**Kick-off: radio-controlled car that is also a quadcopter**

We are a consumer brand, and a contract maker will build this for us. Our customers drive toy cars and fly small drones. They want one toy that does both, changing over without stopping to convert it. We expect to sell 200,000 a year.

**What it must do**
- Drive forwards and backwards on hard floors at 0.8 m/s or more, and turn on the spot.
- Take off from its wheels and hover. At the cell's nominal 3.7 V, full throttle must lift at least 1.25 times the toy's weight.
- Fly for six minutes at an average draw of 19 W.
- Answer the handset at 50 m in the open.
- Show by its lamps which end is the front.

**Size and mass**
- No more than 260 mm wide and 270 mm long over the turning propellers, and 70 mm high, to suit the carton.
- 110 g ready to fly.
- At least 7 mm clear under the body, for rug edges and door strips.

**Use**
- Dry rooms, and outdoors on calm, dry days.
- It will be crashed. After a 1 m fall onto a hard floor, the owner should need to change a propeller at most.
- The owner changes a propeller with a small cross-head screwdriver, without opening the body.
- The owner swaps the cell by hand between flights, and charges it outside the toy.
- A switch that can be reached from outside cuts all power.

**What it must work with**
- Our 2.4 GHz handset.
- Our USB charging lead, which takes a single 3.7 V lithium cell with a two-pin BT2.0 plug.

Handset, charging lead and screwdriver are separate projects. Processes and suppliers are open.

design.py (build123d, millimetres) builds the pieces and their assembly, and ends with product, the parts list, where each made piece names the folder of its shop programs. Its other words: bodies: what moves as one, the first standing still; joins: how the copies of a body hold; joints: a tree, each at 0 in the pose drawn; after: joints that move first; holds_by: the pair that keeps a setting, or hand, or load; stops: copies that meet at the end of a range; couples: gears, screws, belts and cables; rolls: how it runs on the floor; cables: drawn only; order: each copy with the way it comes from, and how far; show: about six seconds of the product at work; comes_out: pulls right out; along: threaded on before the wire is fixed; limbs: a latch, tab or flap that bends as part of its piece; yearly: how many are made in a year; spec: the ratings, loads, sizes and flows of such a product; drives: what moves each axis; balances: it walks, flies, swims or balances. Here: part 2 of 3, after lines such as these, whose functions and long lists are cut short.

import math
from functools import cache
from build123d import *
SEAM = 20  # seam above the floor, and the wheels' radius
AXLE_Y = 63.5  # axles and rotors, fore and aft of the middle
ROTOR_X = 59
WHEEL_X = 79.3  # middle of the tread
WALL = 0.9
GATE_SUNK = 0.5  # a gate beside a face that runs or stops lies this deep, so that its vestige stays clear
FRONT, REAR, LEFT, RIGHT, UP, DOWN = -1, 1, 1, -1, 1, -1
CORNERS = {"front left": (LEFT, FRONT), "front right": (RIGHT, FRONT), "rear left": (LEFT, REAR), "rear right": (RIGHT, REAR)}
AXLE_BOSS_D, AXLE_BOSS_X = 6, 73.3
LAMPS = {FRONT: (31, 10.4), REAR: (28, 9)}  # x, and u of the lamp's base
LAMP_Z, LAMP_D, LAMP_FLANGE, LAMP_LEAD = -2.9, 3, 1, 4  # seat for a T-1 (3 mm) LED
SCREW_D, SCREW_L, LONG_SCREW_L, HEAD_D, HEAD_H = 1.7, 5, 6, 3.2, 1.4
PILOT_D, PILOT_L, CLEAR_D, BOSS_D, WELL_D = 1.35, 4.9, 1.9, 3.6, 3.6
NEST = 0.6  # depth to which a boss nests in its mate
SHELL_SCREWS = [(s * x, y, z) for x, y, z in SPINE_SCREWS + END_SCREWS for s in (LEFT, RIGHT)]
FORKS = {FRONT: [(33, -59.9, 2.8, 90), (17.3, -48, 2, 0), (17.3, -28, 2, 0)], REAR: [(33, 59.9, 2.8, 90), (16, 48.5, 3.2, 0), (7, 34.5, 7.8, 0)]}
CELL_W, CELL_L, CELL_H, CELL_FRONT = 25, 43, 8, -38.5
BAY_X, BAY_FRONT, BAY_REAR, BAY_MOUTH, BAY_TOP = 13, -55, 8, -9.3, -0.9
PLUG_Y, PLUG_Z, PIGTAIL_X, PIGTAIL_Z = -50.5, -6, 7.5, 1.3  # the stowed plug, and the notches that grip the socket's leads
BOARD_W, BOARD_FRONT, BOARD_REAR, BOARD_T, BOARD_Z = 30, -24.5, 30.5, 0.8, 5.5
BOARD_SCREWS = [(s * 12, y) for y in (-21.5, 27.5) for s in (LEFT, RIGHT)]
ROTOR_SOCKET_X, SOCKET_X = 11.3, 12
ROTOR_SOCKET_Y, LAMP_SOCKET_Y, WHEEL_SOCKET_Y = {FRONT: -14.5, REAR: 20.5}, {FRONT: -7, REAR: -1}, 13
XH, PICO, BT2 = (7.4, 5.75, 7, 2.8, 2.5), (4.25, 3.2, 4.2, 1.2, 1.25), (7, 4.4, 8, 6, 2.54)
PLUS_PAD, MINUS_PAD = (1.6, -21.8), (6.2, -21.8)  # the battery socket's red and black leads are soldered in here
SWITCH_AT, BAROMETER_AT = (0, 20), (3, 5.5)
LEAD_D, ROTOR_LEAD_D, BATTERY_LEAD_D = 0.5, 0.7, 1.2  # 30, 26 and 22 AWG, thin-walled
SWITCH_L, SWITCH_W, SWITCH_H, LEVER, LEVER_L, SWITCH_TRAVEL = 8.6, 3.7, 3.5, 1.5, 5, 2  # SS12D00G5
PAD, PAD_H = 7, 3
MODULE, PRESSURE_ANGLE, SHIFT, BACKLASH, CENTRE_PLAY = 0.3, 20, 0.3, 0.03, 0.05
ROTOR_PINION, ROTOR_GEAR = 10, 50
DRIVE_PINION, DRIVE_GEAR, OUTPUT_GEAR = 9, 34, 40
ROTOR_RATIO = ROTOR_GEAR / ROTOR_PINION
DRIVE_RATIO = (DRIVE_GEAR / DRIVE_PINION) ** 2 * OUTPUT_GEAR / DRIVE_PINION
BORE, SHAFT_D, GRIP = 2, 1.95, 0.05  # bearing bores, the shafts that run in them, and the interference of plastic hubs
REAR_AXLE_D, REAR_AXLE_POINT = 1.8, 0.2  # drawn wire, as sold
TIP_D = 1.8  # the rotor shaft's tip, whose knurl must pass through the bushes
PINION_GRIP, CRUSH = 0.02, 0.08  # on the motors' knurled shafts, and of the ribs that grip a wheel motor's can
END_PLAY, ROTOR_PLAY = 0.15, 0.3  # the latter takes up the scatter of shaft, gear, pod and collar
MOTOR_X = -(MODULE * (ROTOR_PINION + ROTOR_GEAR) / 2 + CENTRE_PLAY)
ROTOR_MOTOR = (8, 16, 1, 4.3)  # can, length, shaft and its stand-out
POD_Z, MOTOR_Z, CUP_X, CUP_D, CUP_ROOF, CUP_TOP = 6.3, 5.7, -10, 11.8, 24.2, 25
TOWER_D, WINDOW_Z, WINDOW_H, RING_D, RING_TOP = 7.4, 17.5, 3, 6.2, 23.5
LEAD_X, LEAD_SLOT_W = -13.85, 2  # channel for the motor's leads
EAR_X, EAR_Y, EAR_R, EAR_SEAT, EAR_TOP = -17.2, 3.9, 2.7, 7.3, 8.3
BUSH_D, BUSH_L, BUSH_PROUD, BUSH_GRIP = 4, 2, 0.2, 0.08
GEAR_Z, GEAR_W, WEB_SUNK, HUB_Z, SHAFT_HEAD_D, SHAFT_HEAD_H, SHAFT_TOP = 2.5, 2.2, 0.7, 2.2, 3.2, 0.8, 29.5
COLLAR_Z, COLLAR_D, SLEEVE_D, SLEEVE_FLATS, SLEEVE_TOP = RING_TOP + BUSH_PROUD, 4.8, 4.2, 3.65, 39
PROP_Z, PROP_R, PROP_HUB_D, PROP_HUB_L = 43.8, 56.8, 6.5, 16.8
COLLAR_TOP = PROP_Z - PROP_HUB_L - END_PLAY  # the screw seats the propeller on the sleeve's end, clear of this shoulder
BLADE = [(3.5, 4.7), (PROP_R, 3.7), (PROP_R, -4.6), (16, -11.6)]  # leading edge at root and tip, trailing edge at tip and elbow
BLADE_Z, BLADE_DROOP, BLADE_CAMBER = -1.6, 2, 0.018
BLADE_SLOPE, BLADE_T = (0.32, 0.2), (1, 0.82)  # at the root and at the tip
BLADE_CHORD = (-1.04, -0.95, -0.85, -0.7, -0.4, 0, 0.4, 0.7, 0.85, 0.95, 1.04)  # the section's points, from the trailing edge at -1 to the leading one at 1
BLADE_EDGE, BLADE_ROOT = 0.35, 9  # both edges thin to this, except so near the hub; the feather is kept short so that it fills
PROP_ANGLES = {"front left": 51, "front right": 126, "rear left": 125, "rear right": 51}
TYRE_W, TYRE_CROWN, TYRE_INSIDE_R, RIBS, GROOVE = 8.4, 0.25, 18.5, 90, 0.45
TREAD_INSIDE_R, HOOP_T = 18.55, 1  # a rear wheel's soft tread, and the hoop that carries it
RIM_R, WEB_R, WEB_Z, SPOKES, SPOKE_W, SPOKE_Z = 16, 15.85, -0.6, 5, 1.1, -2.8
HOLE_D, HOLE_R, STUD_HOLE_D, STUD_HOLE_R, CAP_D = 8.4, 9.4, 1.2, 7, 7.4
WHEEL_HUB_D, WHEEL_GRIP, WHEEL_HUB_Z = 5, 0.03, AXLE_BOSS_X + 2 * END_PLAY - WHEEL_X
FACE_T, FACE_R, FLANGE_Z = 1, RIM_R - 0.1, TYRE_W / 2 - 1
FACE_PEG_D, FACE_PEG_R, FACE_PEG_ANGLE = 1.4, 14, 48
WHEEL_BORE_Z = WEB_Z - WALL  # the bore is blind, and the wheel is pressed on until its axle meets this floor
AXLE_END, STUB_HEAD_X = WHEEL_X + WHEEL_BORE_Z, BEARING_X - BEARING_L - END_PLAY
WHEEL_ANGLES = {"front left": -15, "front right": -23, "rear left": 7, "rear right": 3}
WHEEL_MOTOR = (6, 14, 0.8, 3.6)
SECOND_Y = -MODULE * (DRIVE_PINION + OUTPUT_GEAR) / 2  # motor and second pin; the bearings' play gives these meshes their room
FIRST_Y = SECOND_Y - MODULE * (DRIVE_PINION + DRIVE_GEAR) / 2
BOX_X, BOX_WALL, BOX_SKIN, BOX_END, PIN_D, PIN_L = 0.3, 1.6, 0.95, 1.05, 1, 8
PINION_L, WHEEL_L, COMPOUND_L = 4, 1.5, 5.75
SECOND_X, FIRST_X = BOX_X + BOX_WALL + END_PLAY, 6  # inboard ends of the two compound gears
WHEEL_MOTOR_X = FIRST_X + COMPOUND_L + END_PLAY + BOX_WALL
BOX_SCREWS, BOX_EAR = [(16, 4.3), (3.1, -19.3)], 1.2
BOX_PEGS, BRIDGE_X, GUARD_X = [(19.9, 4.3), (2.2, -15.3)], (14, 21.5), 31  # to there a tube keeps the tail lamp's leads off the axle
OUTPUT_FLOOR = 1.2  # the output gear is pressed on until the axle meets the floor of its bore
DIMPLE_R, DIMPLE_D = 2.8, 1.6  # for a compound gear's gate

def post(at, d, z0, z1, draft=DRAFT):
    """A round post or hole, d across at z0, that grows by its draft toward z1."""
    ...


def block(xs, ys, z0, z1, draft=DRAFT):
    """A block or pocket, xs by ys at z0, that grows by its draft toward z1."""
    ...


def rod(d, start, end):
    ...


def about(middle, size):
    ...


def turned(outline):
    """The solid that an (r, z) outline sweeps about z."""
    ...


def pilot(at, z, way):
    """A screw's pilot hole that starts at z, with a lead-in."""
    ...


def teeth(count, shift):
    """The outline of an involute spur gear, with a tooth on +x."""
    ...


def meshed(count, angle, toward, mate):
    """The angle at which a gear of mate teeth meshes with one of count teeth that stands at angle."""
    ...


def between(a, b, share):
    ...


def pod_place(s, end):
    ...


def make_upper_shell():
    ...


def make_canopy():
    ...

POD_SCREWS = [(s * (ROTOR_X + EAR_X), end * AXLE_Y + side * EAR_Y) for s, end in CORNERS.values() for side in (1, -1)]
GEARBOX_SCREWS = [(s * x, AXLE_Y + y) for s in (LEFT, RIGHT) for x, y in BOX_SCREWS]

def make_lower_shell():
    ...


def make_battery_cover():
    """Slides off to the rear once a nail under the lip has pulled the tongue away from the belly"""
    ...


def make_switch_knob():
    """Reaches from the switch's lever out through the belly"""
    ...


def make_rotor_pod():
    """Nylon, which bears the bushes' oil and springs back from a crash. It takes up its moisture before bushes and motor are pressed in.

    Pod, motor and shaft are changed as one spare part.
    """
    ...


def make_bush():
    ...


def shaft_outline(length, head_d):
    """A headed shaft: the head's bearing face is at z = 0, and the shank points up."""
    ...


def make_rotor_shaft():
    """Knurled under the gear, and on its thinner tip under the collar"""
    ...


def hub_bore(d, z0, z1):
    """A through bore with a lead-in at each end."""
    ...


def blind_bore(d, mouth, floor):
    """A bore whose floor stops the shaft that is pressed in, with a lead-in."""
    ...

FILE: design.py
def make_rotor_gear():
    top = POD_Z - BUSH_PROUD - ROTOR_PLAY
    with BuildPart() as gear:
        extrude(Plane.XY.offset(GEAR_Z) * teeth(ROTOR_GEAR, -SHIFT), amount=GEAR_W)
        add([post((0, 0), 12, z, z + way, 5) for z, way in ((GEAR_Z + WEB_SUNK, -1), (GEAR_Z + GEAR_W - WEB_SUNK, 1))], mode=Mode.SUBTRACT)
        add([post((0, 0), 3.9, z, GEAR_Z + GEAR_W / 2) for z in (HUB_Z, top)])
        add(hub_bore(SHAFT_D - GRIP, HUB_Z, top), mode=Mode.SUBTRACT)
    return gear.part


def pinion(count, motor):
    """Pressed on the motor's knurled shaft, from 0.8 off its face to 0.1 short of its end."""
    *_, shaft, stand_out = motor
    with BuildPart() as part:
        extrude(Plane.XY.offset(0.8) * teeth(count, SHIFT), amount=stand_out - 0.9)
        add(hub_bore(shaft - PINION_GRIP, 0.8, stand_out - 0.1), mode=Mode.SUBTRACT)
    return part.part


def make_rotor_pinion():
    return pinion(ROTOR_PINION, ROTOR_MOTOR)


def sleeve(play, z0, z1):
    """The round with two flats by which the collar drives the propeller."""
    with BuildPart() as part:
        with BuildSketch(Plane.XY.offset(z0)):
            Circle(SLEEVE_D / 2 + play)
            Rectangle(2 * SLEEVE_D, SLEEVE_FLATS + 2 * play, mode=Mode.INTERSECT)
        extrude(amount=z1 - z0, taper=0.6)
    return part.part


def make_shaft_collar():
    """Pressed on until the shaft's tip meets the floor of its bore, which leaves the rotor its end play."""
    with BuildPart() as collar:
        add(post((0, 0), COLLAR_D - 0.1, COLLAR_Z, COLLAR_TOP))
        add(sleeve(0, COLLAR_TOP, SLEEVE_TOP))
        chamfer(collar.edges().group_by(Axis.Z)[-1], 0.25)
        add(blind_bore(TIP_D - GRIP, COLLAR_Z, SHAFT_TOP), mode=Mode.SUBTRACT)
        add(pilot((0, 0), SLEEVE_TOP, DOWN), mode=Mode.SUBTRACT)
    return collar.part


def blade_edges(x):
    """Where the blades' two edges lie at x."""
    root, tip, *trailing = BLADE
    line = [(-tip[0], -tip[1]), (-root[0], -root[1]), *trailing[::-1]]

    def low(at):
        a, b = next((pair for pair in zip(line, line[1:]) if at < pair[1][0]), line[-2:])
        return between(a, b, (at - a[0]) / (b[0] - a[0]))[1]

    return low(x), -low(-x)


def along_blade(sizes, x):
    root, tip = sizes
    return root + (tip - root) * abs(x) / PROP_R


def blade_height(x, y):
    """Of the blades' middle surface."""
    return BLADE_Z - BLADE_DROOP * (x / PROP_R) ** 2 + math.tanh(x / 3.5) * along_blade(BLADE_SLOPE, x) * y - BLADE_CAMBER * y * y


def blade_section(x):
    """Nearly even in thickness, so that it fills, and feathered at both edges."""
    (low, high), thick = blade_edges(x), along_blade(BLADE_T, x)
    thinning = (thick - BLADE_EDGE) * math.tanh(x / BLADE_ROOT) ** 2
    stations = [((low + high + u * (high - low)) / 2, (thick - thinning * u**8) / 2) for u in BLADE_CHORD]
    back, under = ([(x, y, blade_height(x, y) + face * half) for y, half in stations] for face in (1, -1))
    return Wire([Edge.make_spline(back), Edge.make_line(back[-1], under[-1]), Edge.make_spline(under[::-1]), Edge.make_line(under[0], back[0])])


BLADE_STATIONS = range(-60, 61, 3)


def make_propeller_a():
    """Turns anticlockwise, seen from above."""
    r, floor = PROP_HUB_D / 2, SLEEVE_TOP - PROP_Z
    with BuildPart() as prop:
        with BuildSketch(Plane.XY.offset(-PROP_HUB_L)) as plan:
            Polygon(*(BLADE + [(-x, -y) for x, y in BLADE])[::-1], align=None)
            fillet([v for v in plan.vertices() if abs(v.X) > 10], 1.5)
            fillet([v for v in plan.vertices() if abs(v.X) < 10], 4)
        extrude(amount=PROP_HUB_L + 2)
        add(Solid.make_loft([blade_section(x) for x in BLADE_STATIONS]), mode=Mode.INTERSECT)
        with BuildSketch(Plane.XZ) as hub:
            Polygon((0, -PROP_HUB_L), (r - 0.2, -PROP_HUB_L), (r, BLADE_Z), (r - 0.05, 0), (0, 0), align=None)
            fillet(hub.vertices().group_by(Axis.Y)[-1].sort_by(Axis.X)[-1], 0.8)
        revolve(axis=Axis.Z)
        add([sleeve(0.05, -PROP_HUB_L, floor), post((0, 0), SLEEVE_D - 0.7, 0.6 - PROP_HUB_L, -PROP_HUB_L, 45)], mode=Mode.SUBTRACT)
        add([post((0, 0), CLEAR_D, floor, 0, 0), post((0, 0), WELL_D, floor + WALL, 0, 2), post((0, 0), WELL_D, -0.5, 0, 35)], mode=Mode.SUBTRACT)
    return prop.part


def make_propeller_b():
    """Turns clockwise."""
    with BuildPart() as prop:
        add(make_propeller_a().mirror(Plane.XZ))
    return prop.part


# ================================================================ Wheels


def face_seat():
    side = TYRE_W / 2
    return turned([(0, WEB_Z), (WEB_R, WEB_Z), (RIM_R, side - 0.25), (RIM_R + 0.2, side), (0, side)])


def tyre(inside):
    """The ribbed tread, with the flange that centres the face."""
    side, root = TYRE_W / 2, SEAM - GROOVE
    with BuildPart() as part:
        with BuildSketch(Plane.XZ) as section:
            Polygon(
                (WEB_R, FLANGE_Z), (inside - 0.1, FLANGE_Z), (inside + 0.05, -side),
                (SEAM - TYRE_CROWN, -side), (SEAM, 0), (SEAM - TYRE_CROWN, side), (WEB_R, side), align=None,
            )
            fillet([v for v in section.vertices() if v.X > root and abs(v.Y) > 1], 0.9)
        revolve(axis=Axis.Z)
        add(face_seat(), mode=Mode.SUBTRACT)
        # Two rows of ribs, half a pitch apart
        grooves = []
        for way, start in ((1, 0), (-1, 0.5)):
            floors = (root, 0.15, 0), (root - TYRE_CROWN, 0.22, way * side)
            ends = [Wire.make_polygon([(r, -w, z), (r + 1, -w - 0.3, z), (r + 1, w + 0.3, z), (r, w, z)]) for r, w, z in floors]
            grooves += [Solid.make_loft(ends, ruled=True).rotate(Axis.Z, (k + start) * 360 / RIBS) for k in range(RIBS)]
        add(grooves, mode=Mode.SUBTRACT)
    return part.part


def wheel_centre(reach, axle_d):
    """Hub, web and spokes."""
    back = WEB_Z - WALL
    with BuildPart() as part:
        add(turned([(0, WHEEL_HUB_Z), (WHEEL_HUB_D / 2 - 0.2, WHEEL_HUB_Z), (WHEEL_HUB_D / 2, back), (WEB_R - 0.1, back), (WEB_R, WEB_Z), (0, WEB_Z)]))
        add([Rot(0, 0, (k + 0.5) * 360 / SPOKES) * block((1.6, reach), about(0, SPOKE_W), SPOKE_Z, FLANGE_Z) for k in range(SPOKES)])
        add([face_seat(), blind_bore(axle_d - WHEEL_GRIP, WHEEL_HUB_Z, WHEEL_BORE_Z)], mode=Mode.SUBTRACT)
        add(block((0, WHEEL_HUB_D), about(0, 1.2), WHEEL_HUB_Z + GATE_SUNK, WHEEL_HUB_Z, 10), mode=Mode.SUBTRACT)  # for the gate
        with BuildSketch(Plane.XY.offset(WEB_Z)):
            with PolarLocations(HOLE_R, SPOKES):
                Circle(HOLE_D / 2 + 0.5)  # so that no cement shows in the face's holes
            with PolarLocations(FACE_PEG_R, SPOKES, FACE_PEG_ANGLE):
                Circle(FACE_PEG_D / 2 + 0.1)
        extrude(amount=-WALL, mode=Mode.SUBTRACT)
    return part.part


def make_front_wheel():
    """All hard plastic, so that it slides sideways when the rear wheels steer."""
    with BuildPart() as wheel:
        add([tyre(TYRE_INSIDE_R), wheel_centre(TYRE_INSIDE_R + 0.3, SHAFT_D)])
    return wheel.part


def make_rear_tyre():
    """Soft, and moulded over the hub. Turning on the spot asks 0.19 N of it, of the 0.23 that its motor gives all day; it slips at 0.32, before the motor stalls at 0.39."""
    return tyre(TREAD_INSIDE_R)


def make_rear_hub():
    top = TREAD_INSIDE_R - 0.1
    foot = top + 0.15 * (FLANGE_Z - WEB_Z) / (FLANGE_Z + TYRE_W / 2)
    with BuildPart() as hub:
        add(wheel_centre(TREAD_INSIDE_R - 0.5, REAR_AXLE_D))
        add(turned([(foot - HOOP_T, WEB_Z), (foot, WEB_Z), (top, FLANGE_Z), (top - HOOP_T, FLANGE_Z)]))
    return hub.part


def make_wheel_face():
    """A trim that is solvent-cemented flat onto the wheel's web"""
    floor, lip, cap = WEB_Z + FACE_T, TYRE_W / 2, CAP_D / 2
    with BuildPart() as face:
        with BuildSketch(Plane.XZ) as section:
            Polygon(
                (0, WEB_Z + 0.55), (cap - 1.2, WEB_Z + 0.55), (cap - 0.8, WEB_Z), (WEB_R - 0.4, WEB_Z), (WEB_R - 0.1, WEB_Z + 0.4),
                (FACE_R, FLANGE_Z), (FACE_R, lip), (FACE_R - 0.85, lip), (FACE_R - 0.95, lip - 0.6), (FACE_R - 1.05, floor), (cap + 0.3, floor),
                (cap, floor + 0.8), (cap - 0.9, floor + 0.8), (cap - 1.1, floor + 0.6), (0, floor + 0.7), align=None,
            )
            fillet([v for v in section.vertices() if v.X > HOLE_R and abs(v.Y - floor) < 0.01], 0.8)
        revolve(axis=Axis.Z)
        with BuildSketch(Plane.XY.offset(WEB_Z)):
            with PolarLocations(HOLE_R, SPOKES):
                Circle(HOLE_D / 2)
            with PolarLocations(STUD_HOLE_R, SPOKES, 180 / SPOKES):
                Circle(STUD_HOLE_D / 2)
        extrude(amount=2, mode=Mode.SUBTRACT)
        with BuildSketch(Plane.XY.offset(WEB_Z)):  # pegs that clock it to the wheel's holes
            with PolarLocations(FACE_PEG_R, SPOKES, FACE_PEG_ANGLE):
                Circle(FACE_PEG_D / 2)
        extrude(amount=-WALL, taper=5)
    return face.part


def make_front_axle():
    """Goes in from inboard, through its two bearings, and turns with the wheel that is pressed on its knurl"""
    return turned(shaft_outline(AXLE_END - STUB_HEAD_X, SHAFT_HEAD_D))


REAR_AXLE_X = SECOND_X + OUTPUT_FLOOR
REAR_AXLE_L = AXLE_END - REAR_AXLE_X


def make_rear_axle():
    """Knurled under the output gear and the wheel"""
    with BuildPart() as axle:
        Cylinder(REAR_AXLE_D / 2, REAR_AXLE_L, align=(Align.CENTER, Align.CENTER, Align.MIN))
        chamfer(axle.edges().filter_by(GeomType.CIRCLE), REAR_AXLE_POINT)
    return axle.part


# ================================================================ Wheel drives


def drum(y, r, x0, x1):
    """Half a cylinder along x above the gearbox's joint, with draft on its ends."""
    return rod(2 * r, (x0, y, 0), (x1, y, 0)) & block((x0, x1), about(y, 4 * r), 0, r + 1, -0.7)


def tip_radius(count, shift):
    return MODULE * (count / 2 + 1 + shift)


BIG_R, SMALL_R, OUTPUT_R = (tip_radius(*gear) + 0.4 for gear in ((DRIVE_GEAR, -SHIFT), (DRIVE_PINION, SHIFT), (OUTPUT_GEAR, -SHIFT)))
SECOND_ROOM, FIRST_ROOM = ((x - END_PLAY, x + COMPOUND_L + END_PLAY) for x in (SECOND_X, FIRST_X))
WEB_X, MOTOR_END = SECOND_ROOM[1] + BOX_WALL, WHEEL_MOTOR_X + WHEEL_MOTOR[1]


def gearbox_rooms():
    """Rooms for the gears and the motor, and the seats of the axle and the two pins."""
    can, length, *_ = WHEEL_MOTOR
    with BuildPart() as rooms:
        add([drum(0, OUTPUT_R, *SECOND_ROOM), drum(SECOND_Y, BIG_R, *SECOND_ROOM), drum(FIRST_Y, SMALL_R, *FIRST_ROOM)])
        add([drum(FIRST_Y, BIG_R, WEB_X, FIRST_ROOM[1]), drum(SECOND_Y, SMALL_R, WEB_X, WHEEL_MOTOR_X + 1)])
        add([rod(can - CRUSH, (WHEEL_MOTOR_X, SECOND_Y, 0), (MOTOR_END, SECOND_Y, 0)), drum(SECOND_Y, can / 2 - 1, MOTOR_END - 1, MOTOR_END + 2)])
        # Relieved, but for two ribs that the lid's screws crush onto the can
        add([rod(can + 0.1, *((WHEEL_MOTOR_X + x, SECOND_Y, 0) for x in span)) for span in ((0, 1.5), (2.5, 8), (9, length + 0.2))])
        add([rod(REAR_AXLE_D + 0.1, (0, 0, 0), (WEB_X, 0, 0)), rod(BORE + 0.6, (WEB_X, 0, 0), (GUARD_X + 1, 0, 0))])
        add([rod(PIN_D, *((x, y, 0) for x in about(sum(room) / 2, PIN_L + 0.1))) for y, room in ((SECOND_Y, SECOND_ROOM), (FIRST_Y, FIRST_ROOM))])
    return rooms.part


def gearbox_half():
    """A skin round the gears, with a boss at each shaft. The ring on each ear nests on a post of the lower shell or, on the lid, takes a screw's head."""
    second_skin, first_skin = ((a - BOX_END, b + BOX_END) for a, b in (SECOND_ROOM, (WEB_X, FIRST_ROOM[1])))
    with BuildPart() as half:
        add([drum(0, OUTPUT_R + BOX_SKIN, *second_skin), drum(SECOND_Y, BIG_R + BOX_SKIN, *second_skin), drum(FIRST_Y, BIG_R + BOX_SKIN, *first_skin)])
        add([drum(y, BORE / 2 + BOX_SKIN, BOX_X, WEB_X) for y in (0, SECOND_Y)])
        add(drum(FIRST_Y, SMALL_R + BOX_SKIN, FIRST_ROOM[0] - BOX_WALL, WHEEL_MOTOR_X))
        add([drum(SECOND_Y, WHEEL_MOTOR[0] / 2 + 0.05 + BOX_SKIN, SECOND_ROOM[1], MOTOR_END + 1.2), drum(0, BORE / 2 + 0.3 + BOX_SKIN, BRIDGE_X[0], GUARD_X)])
        with BuildSketch() as ears:
            with Locations((BRIDGE_X[0], SECOND_Y)):
                Rectangle(BRIDGE_X[1] - BRIDGE_X[0], BOX_SCREWS[0][1] + 1.6 - SECOND_Y, align=Align.MIN)
            with Locations((second_skin[0] + 0.1, BOX_SCREWS[1][1])):
                Rectangle(4, SECOND_Y - BOX_SCREWS[1][1], align=Align.MIN)
            fillet(ears.vertices(), 0.8)
        extrude(amount=BOX_EAR)
        add([post(at, 2 * EAR_R - 0.1, 0, BOX_EAR + NEST, 0) for at in BOX_SCREWS])
        add([post(at, BOSS_D + 0.15, BOX_EAR, BOX_EAR + NEST, 8) for at in BOX_SCREWS], mode=Mode.SUBTRACT)
        add([block([WHEEL_MOTOR_X + x for x in span], about(SECOND_Y, 4.8), 1, 5) for span in ((3.5, 7.7), (9.3, 13.3))], mode=Mode.SUBTRACT)  # to cool the motor
        add([gearbox_rooms(), *(post(at, CLEAR_D, 0, BOX_EAR, 0) for at in BOX_SCREWS)], mode=Mode.SUBTRACT)
    return half.part


def make_gearbox_half_a():
    """The lid of the left gearbox and, turned over, the base of the right one. Its pegs locate half B."""
    with BuildPart() as half:
        add(gearbox_half())
        add([post(at, 1.1, -BOX_EAR + 0.1, 0, 3) for at in BOX_PEGS])
    return half.part


def make_gearbox_half_b():
    with BuildPart() as half:
        add(gearbox_half().mirror(Plane.XY))
        add([post(at, 1.2, -BOX_EAR, 0, 3) for at in BOX_PEGS], mode=Mode.SUBTRACT)
    return half.part


def make_wheel_pinion():
    return pinion(DRIVE_PINION, WHEEL_MOTOR)


def make_compound_gear():
    with BuildPart() as gear:
        extrude(teeth(DRIVE_PINION, SHIFT), amount=PINION_L)
        extrude(Plane.XY.offset(PINION_L) * teeth(DRIVE_GEAR, -SHIFT), amount=WHEEL_L)
        add(post((0, 0), 2.6, COMPOUND_L, PINION_L + WHEEL_L, 10))
        add(post((DIMPLE_R, 0), DIMPLE_D, PINION_L + WHEEL_L - GATE_SUNK, PINION_L + WHEEL_L, 20), mode=Mode.SUBTRACT)
        add(hub_bore(PIN_D + 0.1, 0, COMPOUND_L), mode=Mode.SUBTRACT)
    return gear.part


def make_output_gear():
    """It caps the axle's inner end, and runs there on a journal of its own."""
    with BuildPart() as gear:
        extrude(Plane.XY.offset(0.4) * teeth(OUTPUT_GEAR, -SHIFT), amount=2.2)
        add(post((0, 0), 8.8, 1.5, 2.6, 5), mode=Mode.SUBTRACT)
        add([post((0, 0), 3.4, z, 1.5) for z in (0, COMPOUND_L)])
        add(post((0, 0), REAR_AXLE_D, 0, -BOX_WALL, 0))
        chamfer(gear.edges().group_by(Axis.Z)[0], 0.2)
        add(blind_bore(REAR_AXLE_D - WHEEL_GRIP, COMPOUND_L, OUTPUT_FLOOR), mode=Mode.SUBTRACT)
    return gear.part


# ================================================================ Board and bought parts


def make_control_board():
    with BuildPart() as board:
        with BuildSketch():
            with Locations((0, (BOARD_FRONT + BOARD_REAR) / 2)):
                RectangleRounded(BOARD_W, BOARD_REAR - BOARD_FRONT, 2)
            with Locations(*BOARD_SCREWS):
                Circle(1, mode=Mode.SUBTRACT)
        extrude(amount=BOARD_T)
    return board.part


def make_barometer_pad():
    """Open-cell foam that keeps the rotors' wash and the light off the barometer"""
    with BuildPart() as pad:
        with BuildSketch():
            RectangleRounded(PAD, PAD, 1)
        extrude(amount=PAD_H)
    return pad.part


def motor_can(motor):
    """Its face is at z = 0, and the shaft points up."""
    can, length, shaft, _ = motor
    r = can / 2
    return turned([(0, -length), (r, -length), (r, -0.3), (r - 0.3, 0), (1.1, 0), (1.1, 0.5), (shaft / 2 + 0.02, 0.5), (shaft / 2 + 0.02, 2 - length), (0, 2 - length)])


def motor_shaft(motor):
    _, length, shaft, stand_out = motor
    return turned([(0, 2.1 - length), (shaft / 2, 2.1 - length), (shaft / 2, stand_out - 0.1), (shaft / 2 - 0.1, stand_out), (0, stand_out)])


def make_rotor_motor():
    return motor_can(ROTOR_MOTOR)


def make_rotor_armature():
    return motor_shaft(ROTOR_MOTOR)


def make_wheel_motor():
    return motor_can(WHEEL_MOTOR)


def make_wheel_armature():
    return motor_shaft(WHEEL_MOTOR)


def make_gear_pin():
    with BuildPart() as pin:
        Cylinder(PIN_D / 2, PIN_L, align=(Align.CENTER, Align.CENTER, Align.MIN))
        chamfer(pin.edges().filter_by(GeomType.CIRCLE), 0.1)
    return pin.part


def screw(length):
    with BuildPart() as part:
        add(turned([(0, -length), (0.15, -length), (SCREW_D / 2, 1.35 - length), (SCREW_D / 2, 0), (HEAD_D / 2, 0), (HEAD_D / 2, 0.8), (1.1, HEAD_H), (0, HEAD_H)]))
        add([block(about(0, a), about(0, b), 0.6, HEAD_H, 8) for a, b in ((1.6, 0.3), (0.3, 1.6))], mode=Mode.SUBTRACT)
    return part.part


def make_screw():
    return screw(SCREW_L)


def make_long_screw():
    return screw(LONG_SCREW_L)


def make_lamp():
    with BuildPart() as lamp:
        add(post((0, 0), LAMP_D, 0, 5.2, 0))
        fillet(lamp.edges().group_by(Axis.Z)[-1], 1.4)
        add(post((0, 0), 3.8, 0, LAMP_FLANGE, 0))
        add([block(about(x, 0.5), about(0, 0.5), -LAMP_LEAD, 0, 0) for x in (1.25, -1.25)])
    return lamp.part


def make_battery():
    with BuildPart() as cell:
        Box(CELL_W, CELL_L, CELL_H, align=(Align.CENTER, Align.MIN, Align.MIN))
        fillet(cell.edges().filter_by(Axis.Y), 1.5)
    return cell.part


def plug_body(kind, play):
    """The part of a plug that enters its socket, with the key on one side."""
    length, width, height, *_ = kind
    body = block(about(0, width - 1.2 + play), about(0, length - 1.2 + play), 1.2, height, 0)
    return body.fuse(block((0, width / 2 - 0.25 + play / 2), about(0, 0.8 + play), 1.2, height, 0))


def socket(kind):
    length, width, height, *_ = kind
    with BuildPart() as part:
        Box(width, length, height, align=(Align.CENTER, Align.CENTER, Align.MIN))
        add(plug_body(kind, -0.03), mode=Mode.SUBTRACT)
    return part.part


def plug(kind):
    length, width, height, stand_out, _ = kind
    with BuildPart() as part:
        add(plug_body(kind, 0))
        add(block(about(0, width - 0.8), about(0, length - 0.2), height, height + stand_out, 0))
    return part.part


def make_rotor_socket():
    return socket(XH)


def make_rotor_plug():
    return plug(XH)


def make_small_socket():
    return socket(PICO)


def make_small_plug():
    return plug(PICO)


def make_battery_socket():
    return socket(BT2)


def make_battery_plug():
    return plug(BT2)


def make_power_switch():
    with BuildPart() as switch:
        add(block(about(0, SWITCH_L), about(0, SWITCH_W), -SWITCH_H, 0, 0))
        add(block(about(0, LEVER + SWITCH_TRAVEL), about(0, LEVER + 0.1), -SWITCH_H, -1, 0), mode=Mode.SUBTRACT)
        add(block(about(0, SWITCH_L - 1), about(0, SWITCH_W - 0.8), 0.4 - SWITCH_H, -1, 0), mode=Mode.SUBTRACT)
    return switch.part


def make_switch_lever():
    with BuildPart() as lever:
        add(block(about(0, LEVER), about(0, LEVER), -SWITCH_H - LEVER_L, -2, 0))
        add(block(about(0, SWITCH_L - SWITCH_TRAVEL - 1.2), about(0, SWITCH_W - 0.9), 0.42 - SWITCH_H, -1.02, 0))
    return lever.part


# ================================================================ Places

BODY = Pos(0, 0, SEAM)
ON_BOARD, UNDER_BOARD = BODY * Pos(0, 0, BOARD_Z + BOARD_T), BODY * Pos(0, 0, BOARD_Z)
OVER = Rot(0, 180, 0)
SIDES = {"left": LEFT, "right": RIGHT}
PODS = {name: BODY * pod_place(*corner) for name, corner in CORNERS.items()}
ROTORS = {name: BODY * Pos(s * ROTOR_X, end * AXLE_Y) * Rot(0, 0, PROP_ANGLES[name]) for name, (s, end) in CORNERS.items()}
MOTOR_PLACE = Pos(MOTOR_X, 0, MOTOR_Z) * Rot(0, 0, meshed(ROTOR_GEAR, 0, 180, ROTOR_PINION)) * Rot(180, 0, 0)
SECOND_ANGLE = meshed(OUTPUT_GEAR, 0, 180, DRIVE_PINION)
FIRST_ANGLE = meshed(DRIVE_GEAR, SECOND_ANGLE, 180, DRIVE_PINION)
PINION_ANGLE = meshed(DRIVE_GEAR, FIRST_ANGLE, 0, DRIVE_PINION)
ROTOR_SOCKETS = [(s * ROTOR_SOCKET_X, ROTOR_SOCKET_Y[end]) for s, end in CORNERS.values()]
SMALL_SOCKETS = [(s * SOCKET_X, LAMP_SOCKET_Y[end]) for s, end in CORNERS.values()] + [(s * SOCKET_X, WHEEL_SOCKET_Y) for s in SIDES.values()]
PLUG_TAIL = (BT2[2] + BT2[3]) / 2
STOWED = BODY * Pos(-PLUG_TAIL, PLUG_Y, PLUG_Z) * Rot(0, 90, 0)
SWITCH_ON = Pos(SWITCH_AT[0] + SWITCH_TRAVEL / 2, SWITCH_AT[1])


def across(s, x, y, angle=0):
    """A place on a shaft that lies across the car, with z outboard."""
    return Plane((s * x, y, SEAM), x_dir=(0, 1, 0), z_dir=(s, 0, 0)).location * Rot(0, 0, angle)


def lamp_place(s, end):
    x, u = LAMPS[end]
    return Plane((s * x, end * (AXLE_Y + u), SEAM + LAMP_Z), x_dir=(1, 0, 0), z_dir=(0, end, 0)).location


WHEELS = [across(s, WHEEL_X, end * AXLE_Y, WHEEL_ANGLES[name]) for name, (s, end) in CORNERS.items()]
GEARBOXES = [BODY * Pos(0, AXLE_Y), BODY * Pos(0, AXLE_Y) * OVER]
WHEEL_MOTORS = [across(s, WHEEL_MOTOR_X, AXLE_Y + SECOND_Y, PINION_ANGLE) * Rot(180, 0, 0) for s in SIDES.values()]
COMPOUNDS = [(s, x, AXLE_Y + y, angle) for s in SIDES.values() for x, y, angle in ((FIRST_X, FIRST_Y, FIRST_ANGLE), (SECOND_X, SECOND_Y, SECOND_ANGLE))]
SCREWS = [
    *(BODY * Pos(x, y, z - WALL) * OVER for x, y, z in SHELL_SCREWS),
    *(BODY * Pos(x, y, EAR_SEAT) for x, y in POD_SCREWS),
    *(ON_BOARD * Pos(x, y) for x, y in BOARD_SCREWS),
    *(rotor * Pos(0, 0, SLEEVE_TOP + WALL) for rotor in ROTORS.values()),
]

if __name__ == "__main__":
    pod, bush, shaft, gear, collar = make_rotor_pod(), make_bush(), make_rotor_shaft(), make_rotor_gear(), make_shaft_collar()
    rotor_motor, rotor_armature, rotor_pinion = make_rotor_motor(), make_rotor_armature(), make_rotor_pinion()
    propeller_a, propeller_b = make_propeller_a(), make_propeller_b()
    front_wheel, rear_hub, rear_tyre, wheel_face = make_front_wheel(), make_rear_hub(), make_rear_tyre(), make_wheel_face()
    front_axle, rear_axle = make_front_axle(), make_rear_axle()
    half_a, half_b, compound, output, pin = make_gearbox_half_a(), make_gearbox_half_b(), make_compound_gear(), make_output_gear(), make_gear_pin()
    wheel_motor, wheel_armature, wheel_pinion = make_wheel_motor(), make_wheel_armature(), make_wheel_pinion()
    rotor_socket, rotor_plug, small_socket, small_plug = make_rotor_socket(), make_rotor_plug(), make_small_socket(), make_small_plug()
    lamp, short_screw, long_screw = make_lamp(), make_screw(), make_long_screw()
    assembly = Compound(children=[
        BODY * make_lower_shell(),  # Lower shell-1
        BODY * make_upper_shell(),  # Upper shell-1
        BODY * make_canopy(),  # Canopy-1
        BODY * make_battery_cover(),  # Battery cover-1
        *[place * pod for place in PODS.values()],  # Rotor pod
        *[place * Pos(0, 0, z) * bush for place in PODS.values() for z in (POD_Z - BUSH_PROUD, COLLAR_Z - BUSH_L)],  # Bush
        *[place * MOTOR_PLACE * rotor_motor for place in PODS.values()],  # Rotor motor
        *[place * MOTOR_PLACE * rotor_armature for place in PODS.values()],  # Rotor armature
        *[place * MOTOR_PLACE * rotor_pinion for place in PODS.values()],  # Rotor pinion
        *[place * gear for place in PODS.values()],  # Rotor gear
        *[place * Pos(0, 0, HUB_Z) * shaft for place in PODS.values()],  # Rotor shaft
        *[place * collar for place in ROTORS.values()],  # Shaft collar
        *[ROTORS[name] * Pos(0, 0, PROP_Z) * propeller_a for name in ("front right", "rear left")],  # Propeller A
        *[ROTORS[name] * Pos(0, 0, PROP_Z) * propeller_b for name in ("front left", "rear right")],  # Propeller B
        *[place * front_wheel for place in WHEELS[:2]],  # Front wheel
        *[place * rear_hub for place in WHEELS[2:]],  # Rear hub
        *[place * rear_tyre for place in WHEELS[2:]],  # Rear tyre
        *[place * wheel_face for place in WHEELS],  # Wheel face
        *[across(s, STUB_HEAD_X, -AXLE_Y) * front_axle for s in SIDES.values()],  # Front axle
        *[across(s, REAR_AXLE_X, AXLE_Y) * rear_axle for s in SIDES.values()],  # Rear axle
        *[place * half_a for place in GEARBOXES],  # Gearbox half A
        *[place * half_b for place in GEARBOXES],  # Gearbox half B
        *[across(s, SECOND_X, AXLE_Y) * output for s in SIDES.values()],  # Output gear
        *[across(*place) * compound for place in COMPOUNDS],  # Compound gear
        *[across(s, x + (COMPOUND_L - PIN_L) / 2, y) * pin for s, x, y, _ in COMPOUNDS],  # Gear pin
        *[place * wheel_motor for place in WHEEL_MOTORS],  # Wheel motor
        *[place * wheel_armature for place in WHEEL_MOTORS],  # Wheel armature
        *[place * wheel_pinion for place in WHEEL_MOTORS],  # Wheel pinion
        UNDER_BOARD * make_control_board(),  # Control board-1
        ON_BOARD * Pos(*BAROMETER_AT) * make_barometer_pad(),  # Barometer pad-1
        *[ON_BOARD * Pos(*at) * rotor_socket for at in ROTOR_SOCKETS],  # Rotor socket
        *[ON_BOARD * Pos(*at) * rotor_plug for at in ROTOR_SOCKETS],  # Rotor plug
        *[ON_BOARD * Pos(*at) * small_socket for at in SMALL_SOCKETS],  # Small socket
        *[ON_BOARD * Pos(*at) * small_plug for at in SMALL_SOCKETS],  # Small plug
        STOWED * make_battery_socket(),  # Battery socket-1
        STOWED * make_battery_plug(),  # Battery plug-1
        BODY * Pos(0, CELL_FRONT, BAY_MOUTH) * make_battery(),  # Battery-1
        UNDER_BOARD * Pos(*SWITCH_AT) * make_power_switch(),  # Power switch-1
        UNDER_BOARD * SWITCH_ON * make_switch_lever(),  # Switch lever-1
        BODY * SWITCH_ON * make_switch_knob(),  # Switch knob-1
        *[lamp_place(s, FRONT) * lamp for s in SIDES.values()],  # Head lamp
        *[lamp_place(s, REAR) * lamp for s in SIDES.values()],  # Tail lamp
        *[place * short_screw for place in SCREWS],  # Screw
        *[BODY * Pos(x, y, BOX_EAR) * long_screw for x, y in GEARBOX_SCREWS],  # Long screw
    ])


# ================================================================ Wiring

ANTENNA_AT, ANTENNA_L = (-7.4, 28.5), 31
INBOARD, UPWARD, DOWNWARD = (-1, 0, 0), (0, 0, 1), (0, 0, -1)
ROTOR_LAYER, WHEEL_LAYER, LAMP_LAYER = 1.45, 0.8, 0.25  # each pair's height in the forks


def cable(route, d, finish):
    """One lead along (point, direction)."""
    return {"d": d, "finish": finish, "through": [["frame", [round(v, 2) for v in Vector(at) + Vector(0, 0, SEAM)], list(way)] for at, way in route]}


def lead_pair(s, route, first_pitch, last_pitch, colours, d=LEAD_D):
    """Two leads side by side along (point, direction, the way to the plus lead). The route is the left side's, and is mirrored for the right."""
    pitches, sided = [*[first_pitch] * 2, *[d] * (len(route) - 5), *[last_pitch] * 3], lambda v: (s * v[0], v[1], v[2])
    lane = lambda side: [(Vector(sided(at)) + Vector(sided(beside)).normalized() * side * pitch / 2, sided(way)) for (at, way, beside), pitch in zip(route, pitches)]
    return [cable(lane(side), d, f"{colour} plastic") for side, colour in zip((1, -1), colours)]


def in_fork(end, k, layer):
    x, y, floor, angle = FORKS[end][k]
    return ((x, y, floor + layer), INBOARD, (0, end, 0)) if angle else ((x, y, floor + layer), (0, -end, 0), INBOARD)


def to_board(end, layer):
    """Through the last two forks: in front beside the bay, at the rear between the gearbox and the shell's post."""
    round_post = [((11.8, 43, 6 + layer), (-1, -0.6, 0.3), (-0.6, 1, 0))] * (end == REAR)
    return [in_fork(end, 1, layer), *round_post, in_fork(end, 2, layer)]


def into_plug(end, x, y, kind):
    """Up beside a plug, and over into it. The plus lead takes pin 1, which lies toward the board's nearer end."""
    top, r, plus = BOARD_Z + BOARD_T + kind[2] + kind[3], 3 * ROTOR_LEAD_D, (0, end, 0)
    return [((x - end * 2 * r, y, top), UPWARD, plus), ((x - end * r, y, top + r), (end, 0, 0), plus), ((x, y, top), DOWNWARD, plus)]


def rotor_leads(s, end):
    y, top, x, beside, r = end * AXLE_Y, MOTOR_Z + ROTOR_MOTOR[1], ROTOR_X + LEAD_X, (0, end, 0), 3 * ROTOR_LEAD_D
    route = [((x + 2 * r, y, top), UPWARD, beside), ((x + r, y, top + r), INBOARD, beside), ((x, y, top), DOWNWARD, beside)]
    route += [((x, y, POD_Z), DOWNWARD, beside), ((x - r, y, POD_Z - r), INBOARD, beside), ((x - 5, y, POD_Z - r), INBOARD, beside)]
    route += [in_fork(end, 0, ROTOR_LAYER), ((21, end * 58.5, 5.8), (-1, -end * 0.5, 0), (-0.5, end, 0))]
    route += to_board(end, ROTOR_LAYER) + into_plug(end, ROTOR_SOCKET_X, ROTOR_SOCKET_Y[end], XH)
    return lead_pair(s, route, ROTOR_LEAD_D, XH[4], ("red", "blue") if s * end < 0 else ("white", "black"), ROTOR_LEAD_D)

def lamp_leads(s, end):
    (x, u), (lane, _, floor, _), socket_y = LAMPS[end], FORKS[end][2], LAMP_SOCKET_Y[end]
    y = end * (AXLE_Y + u - LAMP_LEAD)
    route = [((x, y, LAMP_Z), (0, -end, 0), INBOARD), ((x, y - end * 1.7, LAMP_Z + 1.7), UPWARD, INBOARD)]
    route += [((x - 4, y - end * 3.5, 3.6), (-0.7, -end * 0.7, 0.2), (-0.7, end * 0.7, 0)), ((18.5, end * 57, 4.6), (-0.5, -end, 0), (-1, end * 0.5, 0))]
    route += [*to_board(end, LAMP_LAYER), ((lane, socket_y + end * 5, floor + LAMP_LAYER), (0, -end, 0), INBOARD)]
    return lead_pair(s, route + into_plug(end, SOCKET_X, socket_y, PICO), 2.5, PICO[4], ("yellow", "black"))


def wheel_leads(s):
    y, beside, (lane, _, floor, _) = AXLE_Y + SECOND_Y, (0, 1, 0), FORKS[REAR][2]
    route = [((MOTOR_END, y, 0), (1, 0, 0), beside), ((MOTOR_END + 1.5, y, 0), (1, 0, 0), beside), ((MOTOR_END + 4, y, 2.4), UPWARD, beside)]
    route += [((MOTOR_END + 1.5, y, 4.8), INBOARD, beside), ((20, y - 0.8, 4.8), (-1, -0.5, 0), (-0.5, 1, 0))]
    route += [*to_board(REAR, WHEEL_LAYER), ((lane, WHEEL_SOCKET_Y + 3, floor + WHEEL_LAYER), (0, -1, 0), INBOARD)]
    return lead_pair(s, route + into_plug(REAR, SOCKET_X, WHEEL_SOCKET_Y, PICO), 1.6, PICO[4], ("red", "black"))


def battery_leads():
    """The cell's own 30 mm lead, and the socket's pigtail, with 33 mm free beyond its notches: plug and socket are pulled apart outside the bay."""
    cables, r, corner, outboard = [], 3.8, 3 - CELL_W / 2, (1, 0, 0)
    for side, colour, pad in ((1, "red", PLUS_PAD), (-1, "black", MINUS_PAD)):
        pin, notch, z, row = PLUG_Y + side * BT2[4] / 2, PIGTAIL_X - side * BT2[4] / 2, -3.4 + side * 0.8, CELL_FRONT - r
        back = Vector(0, pin - row, PLUG_Z - z)
        own = [((corner, CELL_FRONT, z), (0, -1, 0)), ((corner + r, row, z), outboard), ((PLUG_TAIL, row, z), outboard)]
        own += [(Vector(PLUG_TAIL + back.length / 2, row, z) + back / 2, (0, -1, round(-back.Z / back.Y, 2))), ((PLUG_TAIL, pin, PLUG_Z), INBOARD)]
        rise, turn = (PIGTAIL_Z - PLUG_Z) / 2, notch - PIGTAIL_X + 5.3
        pigtail = [((-PLUG_TAIL, pin, PLUG_Z), INBOARD), ((-PLUG_TAIL - rise, pin, PLUG_Z + rise), UPWARD), ((-PLUG_TAIL, pin, PIGTAIL_Z), outboard)]
        pigtail += [((notch - turn, pin, PIGTAIL_Z), outboard), *(((notch, y, PIGTAIL_Z), (0, 1, 0)) for y in (pin + turn, CELL_FRONT))]
        pigtail += [((pad[0], pad[1] - BOARD_Z + PIGTAIL_Z, PIGTAIL_Z), (0, 1, 0)), ((*pad, BOARD_Z), UPWARD)]
        cables += [cable(route, BATTERY_LEAD_D, f"{colour} rubber") for route in (own, pigtail)]
    return cables


def antenna():
    """A quarter wave of stiff wire that rises from the board and lies back under the roof."""
    (x, y), z, r = ANTENNA_AT, BOARD_Z + BOARD_T, 6
    return cable([((x, y, z), UPWARD), ((x, y + r, z + r), (0, 1, 0)), ((x, y + r + ANTENNA_L - math.pi * r / 2, z + r), (0, 1, 0))], LEAD_D, "white plastic")


# ================================================================ Product


def copies(name, *numbers):
    return [f"{name}-{n}" for n in numbers]


def put(names, way, travel):
    return {"put": names, "from": list(way), "travel": travel}


def rolled_in(group, pinion_y, way):
    """A shaft that rolls down into mesh with a pinion, and lies to this side of it."""
    pitch_point = [0, round(AXLE_Y + pinion_y + way * MODULE * DRIVE_PINION / 2, 2), SEAM + 0.15]
    return {"put": [group], "turn": {"at": pitch_point, "axis": [way, 0, 0], "angle": 14}, "path": [[0, way * 0.65, 0.15], [0, 0, 25]]}


def hinge(name, at, axis):
    return {"name": name, "type": "hinge", "on": "frame", "moves": name, "at": list(at), "axis": list(axis)}


def torques(rated, peak, ratio, stages):
    """From mN m at the motor to N m at the joint; each stage passes 90%."""
    return {name: round(torque / 1000 * ratio * 0.9**stages, 4) for name, torque in (("rated", rated), ("peak", peak))}


def moulded(folder, material, finish):
    return {"folder": folder, "material": material, "finish": finish}


ABOVE, BELOW = (0, 0, 1), (0, 0, -1)
PROPELLERS = ["Propeller B-1", "Propeller A-1", "Propeller A-2", "Propeller B-2"]
HUBS, TREADS = (copies("Front wheel", 1, 2) + copies(name, 1, 2) for name in ("Rear hub", "Rear tyre"))
POD_SCREW_1 = len(SHELL_SCREWS) + 1
BOARD_SCREW_1 = POD_SCREW_1 + len(POD_SCREWS)
PROP_SCREW_1 = BOARD_SCREW_1 + len(BOARD_SCREWS)
bodies, joins, joints, couples, drives, groups, fitting = {"frame": ["Lower shell-1"]}, [], [], [], [], [], []

for n, (corner, (s, end)) in enumerate(CORNERS.items(), 1):
    rotor, motor, road_wheel = f"{corner} rotor", f"{corner} rotor motor", f"{corner} wheel"
    axle = f"Front axle-{n}" if end == FRONT else f"Rear axle-{n - 2}"
    bodies[rotor] = [f"Rotor shaft-{n}", f"Rotor gear-{n}", f"Shaft collar-{n}", PROPELLERS[n - 1], f"Screw-{PROP_SCREW_1 + n - 1}"]
    bodies[motor] = [f"Rotor armature-{n}", f"Rotor pinion-{n}"]
    hub, tread, face = HUBS[n - 1], TREADS[n - 1], f"Wheel face-{n}"
    bodies[road_wheel] = [axle, hub, face] + [tread] * (end == REAR)
    joins += [[part, f"Rotor pod-{n}", "press"] for part in (f"Rotor motor-{n}", *copies("Bush", 2 * n - 1, 2 * n))]
    joins += [[f"Rotor shaft-{n}", part, "press"] for part in (f"Rotor gear-{n}", f"Shaft collar-{n}")]
    joins += [[f"Rotor armature-{n}", f"Rotor pinion-{n}", "press"], [axle, hub, "press"], [face, hub, "glue"]]
    joins += [[tread, hub, "overmould"]] * (end == REAR)
    # Rotors and their motors are free both ways, but are driven one way only
    joints += [hinge(rotor, (s * ROTOR_X, end * AXLE_Y, SEAM + WINDOW_Z), ABOVE), hinge(motor, (s * (ROTOR_X + MOTOR_X), end * AXLE_Y, SEAM + MOTOR_Z), ABOVE)]
    joints += [hinge(road_wheel, (s * (AXLE_BOSS_X - 2), end * AXLE_Y, SEAM), (1, 0, 0))]
    couples += [{"follows": motor, "drive": rotor, "ratio": -ROTOR_RATIO, "between": [f"Rotor pinion-{n}", f"Rotor gear-{n}"]}]
    # The propeller asks 3.34 mN m at 6,170 rpm in a hover. After the drop in cell and leads, full throttle is 7,500 rpm and 1.5 times the weight
    # on a full cell, and 7,000 rpm and 1.29 times at 3.7 V
    drives += [{"joint": rotor, "by": [f"Rotor motor-{n}", f"Rotor armature-{n}"], **torques(0.75, 1.15, ROTOR_RATIO, 1), "speed": 7500 * 6}]
    wheel_steps = [{"put": [hub]}] + [put([tread], (s, 0, 0), 10)] * (end == REAR)
    groups += [
        {"group": f"{corner} road wheel", "steps": [*wheel_steps, put([face], (s, 0, 0), 7)]},
        {"group": f"{corner} motor", "steps": [{"put": [f"Rotor motor-{n}", f"Rotor armature-{n}"]}, put([f"Rotor pinion-{n}"], BELOW, 6)]},
        {"group": f"{corner} shaft", "steps": [{"put": [f"Rotor shaft-{n}"]}, put([f"Rotor gear-{n}"], ABOVE, 32)]},
        {"group": f"{corner} pod", "steps": [
            {"put": [f"Rotor pod-{n}"]}, put([f"Bush-{2 * n - 1}"], BELOW, 5), put([f"Bush-{2 * n}"], ABOVE, 6),
            put([f"@{corner} motor"], BELOW, 20), put([f"@{corner} shaft"], BELOW, 32), put([f"Shaft collar-{n}"], ABOVE, 10),
        ]},
    ]

for n, (side, s) in enumerate(SIDES.items(), 1):
    road_wheel, first, second, motor = f"rear {side} wheel", f"{side} first gear", f"{side} second gear", f"{side} wheel motor"
    first_gear, second_gear = copies("Compound gear", 2 * n - 1, 2 * n)
    first_pin, second_pin = copies("Gear pin", 2 * n - 1, 2 * n)
    lid, base = (f"Gearbox half {half}-{n}" for half in "AB"[::s])
    bodies[road_wheel] += [f"Output gear-{n}"]
    bodies |= {first: [first_gear], second: [second_gear], motor: [f"Wheel armature-{n}", f"Wheel pinion-{n}"]}
    joins += [[f"Rear axle-{n}", f"Output gear-{n}", "press"], [f"Wheel armature-{n}", f"Wheel pinion-{n}", "press"]]
    shafts = (second, SECOND_X + 3, SECOND_Y), (first, FIRST_X + 3, FIRST_Y), (motor, WHEEL_MOTOR_X, SECOND_Y)
    joints += [hinge(name, (s * x, AXLE_Y + y, SEAM), (1, 0, 0)) for name, x, y in shafts]
    couples += [
        {"follows": second, "drive": road_wheel, "ratio": -OUTPUT_GEAR / DRIVE_PINION, "between": [second_gear, f"Output gear-{n}"]},
        {"follows": first, "drive": second, "ratio": -DRIVE_GEAR / DRIVE_PINION, "between": [first_gear, second_gear]},
        {"follows": motor, "drive": first, "ratio": -DRIVE_GEAR / DRIVE_PINION, "between": [f"Wheel pinion-{n}", first_gear]},
    ]
    # 30,000 rpm at the motor is 470 at the wheel, or 1 m/s
    drives += [{"joint": road_wheel, "by": [f"Wheel motor-{n}", f"Wheel armature-{n}"], **torques(0.1, 0.17, DRIVE_RATIO, 3), "speed": 470 * 6}]
    groups += [
        {"group": f"{side} drive motor", "steps": [{"put": [f"Wheel motor-{n}", f"Wheel armature-{n}"]}, put([f"Wheel pinion-{n}"], (-s, 0, 0), 5)]},
        {"group": f"{side} first shaft", "steps": [{"put": [first_pin]}, put([first_gear], (s, 0, 0), 9)]},
        {"group": f"{side} second shaft", "steps": [{"put": [second_pin]}, put([second_gear], (s, 0, 0), 9)]},
        # Wheel and gear are pressed onto a rear axle on the bench, each to the floor of its bore
        {"group": f"{side} axle", "steps": [{"put": [f"Rear axle-{n}"]}, put([f"@rear {side} road wheel"], (s, 0, 0), 9), put([f"Output gear-{n}"], (-s, 0, 0), 9)]},
    ]
    # The gearbox is built in the lower shell: its base nests on two posts, and each greased shaft is laid in its own seats
    fitting += [put([base], ABOVE, 25), put([f"@{side} drive motor"], ABOVE, 25)]
    fitting += [rolled_in(f"@{side} {shaft}", y, way) for shaft, y, way in (("first shaft", SECOND_Y, FRONT), ("second shaft", FIRST_Y, REAR), ("axle", SECOND_Y, REAR))]
    fitting += [put([lid], ABOVE, 25), put(copies("Long screw", 2 * n - 1, 2 * n), ABOVE, 20)]

SOCKETS = [*copies("Rotor socket", *range(1, 5)), *copies("Small socket", *range(1, 7))]
PLUGS = [name.replace("socket", "plug") for name in SOCKETS]
joins += [[part, "Control board-1", "solder"] for part in (*SOCKETS, "Power switch-1")]
# A plug holds by its contacts and its friction lock, and is pulled by hand
joins += [[a, b, "press"] for a, b in (*zip(PLUGS, SOCKETS), ("Battery plug-1", "Battery socket-1"))]
# The pad is stuck down round its edge only, and the canopy's pegs are solvent-cemented in their sockets
joins += [["Barometer pad-1", "Control board-1", "glue"], ["Canopy-1", "Upper shell-1", "glue"]]
bodies |= {"battery cover": ["Battery cover-1"], "switch": ["Switch lever-1", "Switch knob-1"]}
SPIN = {f"{corner} rotor": s * end for corner, (s, end) in CORNERS.items()}  # anticlockwise is +1
# A rotor motor is made for one way round, as seen from its shaft, and its driver cannot reverse it.
# The clockwise ones go under the B propellers (front left, rear right), the anticlockwise ones under the A
ROTOR_MOTOR_SET = "coreless motor 816 with knurled shaft, 3.7 V 1.9 A, two clockwise (red plus, blue minus) and two anticlockwise (white plus, black minus)"

product = {
    "name": "Flying car: radio-controlled car and quadcopter",
    "yearly": 200000,
    "pieces": {
        "Upper shell": moulded("upper_shell", "ABS", "black plastic"),
        "Lower shell": moulded("lower_shell", "ABS", "black plastic"),
        "Canopy": moulded("canopy", "ABS", "#ff7514 plastic"),
        "Battery cover": moulded("battery_cover", "ABS", "black plastic"),
        "Switch knob": moulded("switch_knob", "ABS", "black plastic"),
        "Rotor pod": moulded("rotor_pod", "PA6", "black plastic"),
        "Rotor gear": moulded("rotor_gear", "acetal (POM)", "white plastic"),
        "Rotor pinion": moulded("rotor_pinion", "PA6", "white plastic"),
        "Shaft collar": moulded("shaft_collar", "acetal (POM)", "dark grey plastic"),
        "Propeller A": moulded("propeller_a", "PP", "#ff7a2a plastic"),
        "Propeller B": moulded("propeller_b", "PP", "#ff7a2a plastic"),
        "Front wheel": moulded("front_wheel", "ABS", "black plastic"),
        "Rear hub": moulded("rear_hub", "ABS", "black plastic"),
        "Rear tyre": moulded("rear_tyre", "TPE", "black plastic"),
        "Wheel face": moulded("wheel_face", "ABS", "#d9dadd paint"),  # only the dish is painted, not its back
        "Gearbox half A": moulded("gearbox_half_a", "ABS", "grey plastic"),
        "Gearbox half B": moulded("gearbox_half_b", "ABS", "grey plastic"),
        "Wheel pinion": moulded("wheel_pinion", "PA6", "white plastic"),
        "Compound gear": moulded("compound_gear", "PA6", "white plastic"),
        "Output gear": moulded("output_gear", "acetal (POM)", "white plastic"),
        "Rotor shaft": {"folder": "rotor_shaft", "material": "bolt steel 23MnB4", "finish": "nickel"},
        "Front axle": {"folder": "front_axle", "material": "bolt steel 23MnB4", "finish": "nickel"},
        "Rear axle": {"folder": "rear_axle", "material": "steel C45", "finish": "nickel"},
        "Control board": {"folder": "control_board", "material": "FR4", "finish": "green plastic"},
        "Barometer pad": {"folder": "barometer_pad", "material": "foam", "finish": "dark grey foam"},
        # An armature is only the motor's shaft: the winding's mass is counted with the can
        "Rotor motor": {"bought": ROTOR_MOTOR_SET, "material": "steel", "finish": "nickel", "grams": 3.1},
        "Rotor armature": {"bought": ROTOR_MOTOR_SET, "material": "steel", "finish": "steel", "grams": 0.11},
        "Wheel motor": {"bought": "coreless motor 614 with knurled shaft, 3.7 V 0.3 A", "material": "steel", "finish": "nickel", "grams": 1.5},
        "Wheel armature": {"bought": "coreless motor 614 with knurled shaft, 3.7 V 0.3 A", "material": "steel", "finish": "steel", "grams": 0.06},
        "Bush": {"bought": "oil-filled sintered bronze bush 2x4x2", "material": "sintered bronze", "finish": "bronze", "grams": 0.13},
        "Gear pin": {"bought": "ISO2338 1x8"},
        "Battery": {"bought": "lithium polymer cell 802540, 3.7 V 650 mAh 25C, with 10 A protection board and thermistor", "finish": "aluminium", "grams": 17},
        "Battery socket": {"bought": "BT2.0 socket on a 22 AWG pigtail, 2 pins, 9 A", "material": "PA6", "finish": "white plastic", "grams": 0.25},
        "Battery plug": {"bought": "BT2.0 plug, 2 pins, 9 A", "material": "PA6", "finish": "white plastic", "grams": 0.25},
        "Rotor socket": {"bought": "JST B2B-XH-A socket, 2 pins, 3 A", "material": "PA6", "finish": "white plastic", "grams": 0.22},
        "Rotor plug": {"bought": "JST XHP-2 plug, 3 A", "material": "PA6", "finish": "white plastic", "grams": 0.16},
        "Small socket": {"bought": "Molex PicoBlade 53047-0210 socket, 2 pins, 1 A", "material": "PA6", "finish": "white plastic", "grams": 0.05},
        "Small plug": {"bought": "Molex PicoBlade 51021-0200 plug, 1 A", "material": "PA6", "finish": "white plastic", "grams": 0.03},
        "Power switch": {"bought": "slide switch SS12D00G5, 0.5 A, with detent", "material": "steel", "finish": "nickel", "grams": 0.25},
        "Switch lever": {"bought": "slide switch SS12D00G5, 0.5 A, with detent", "material": "PA6", "finish": "black plastic", "grams": 0.03},
        "Head lamp": {"bought": "LED 3", "finish": "clear"},
        "Tail lamp": {"bought": "LED 3", "finish": "red plastic"},
        "Screw": {"bought": "TAPPING 1.7x5"},
        "Long screw": {"bought": "TAPPING 1.7x6"},
    },
    "bodies": bodies,
    "joins": joins,
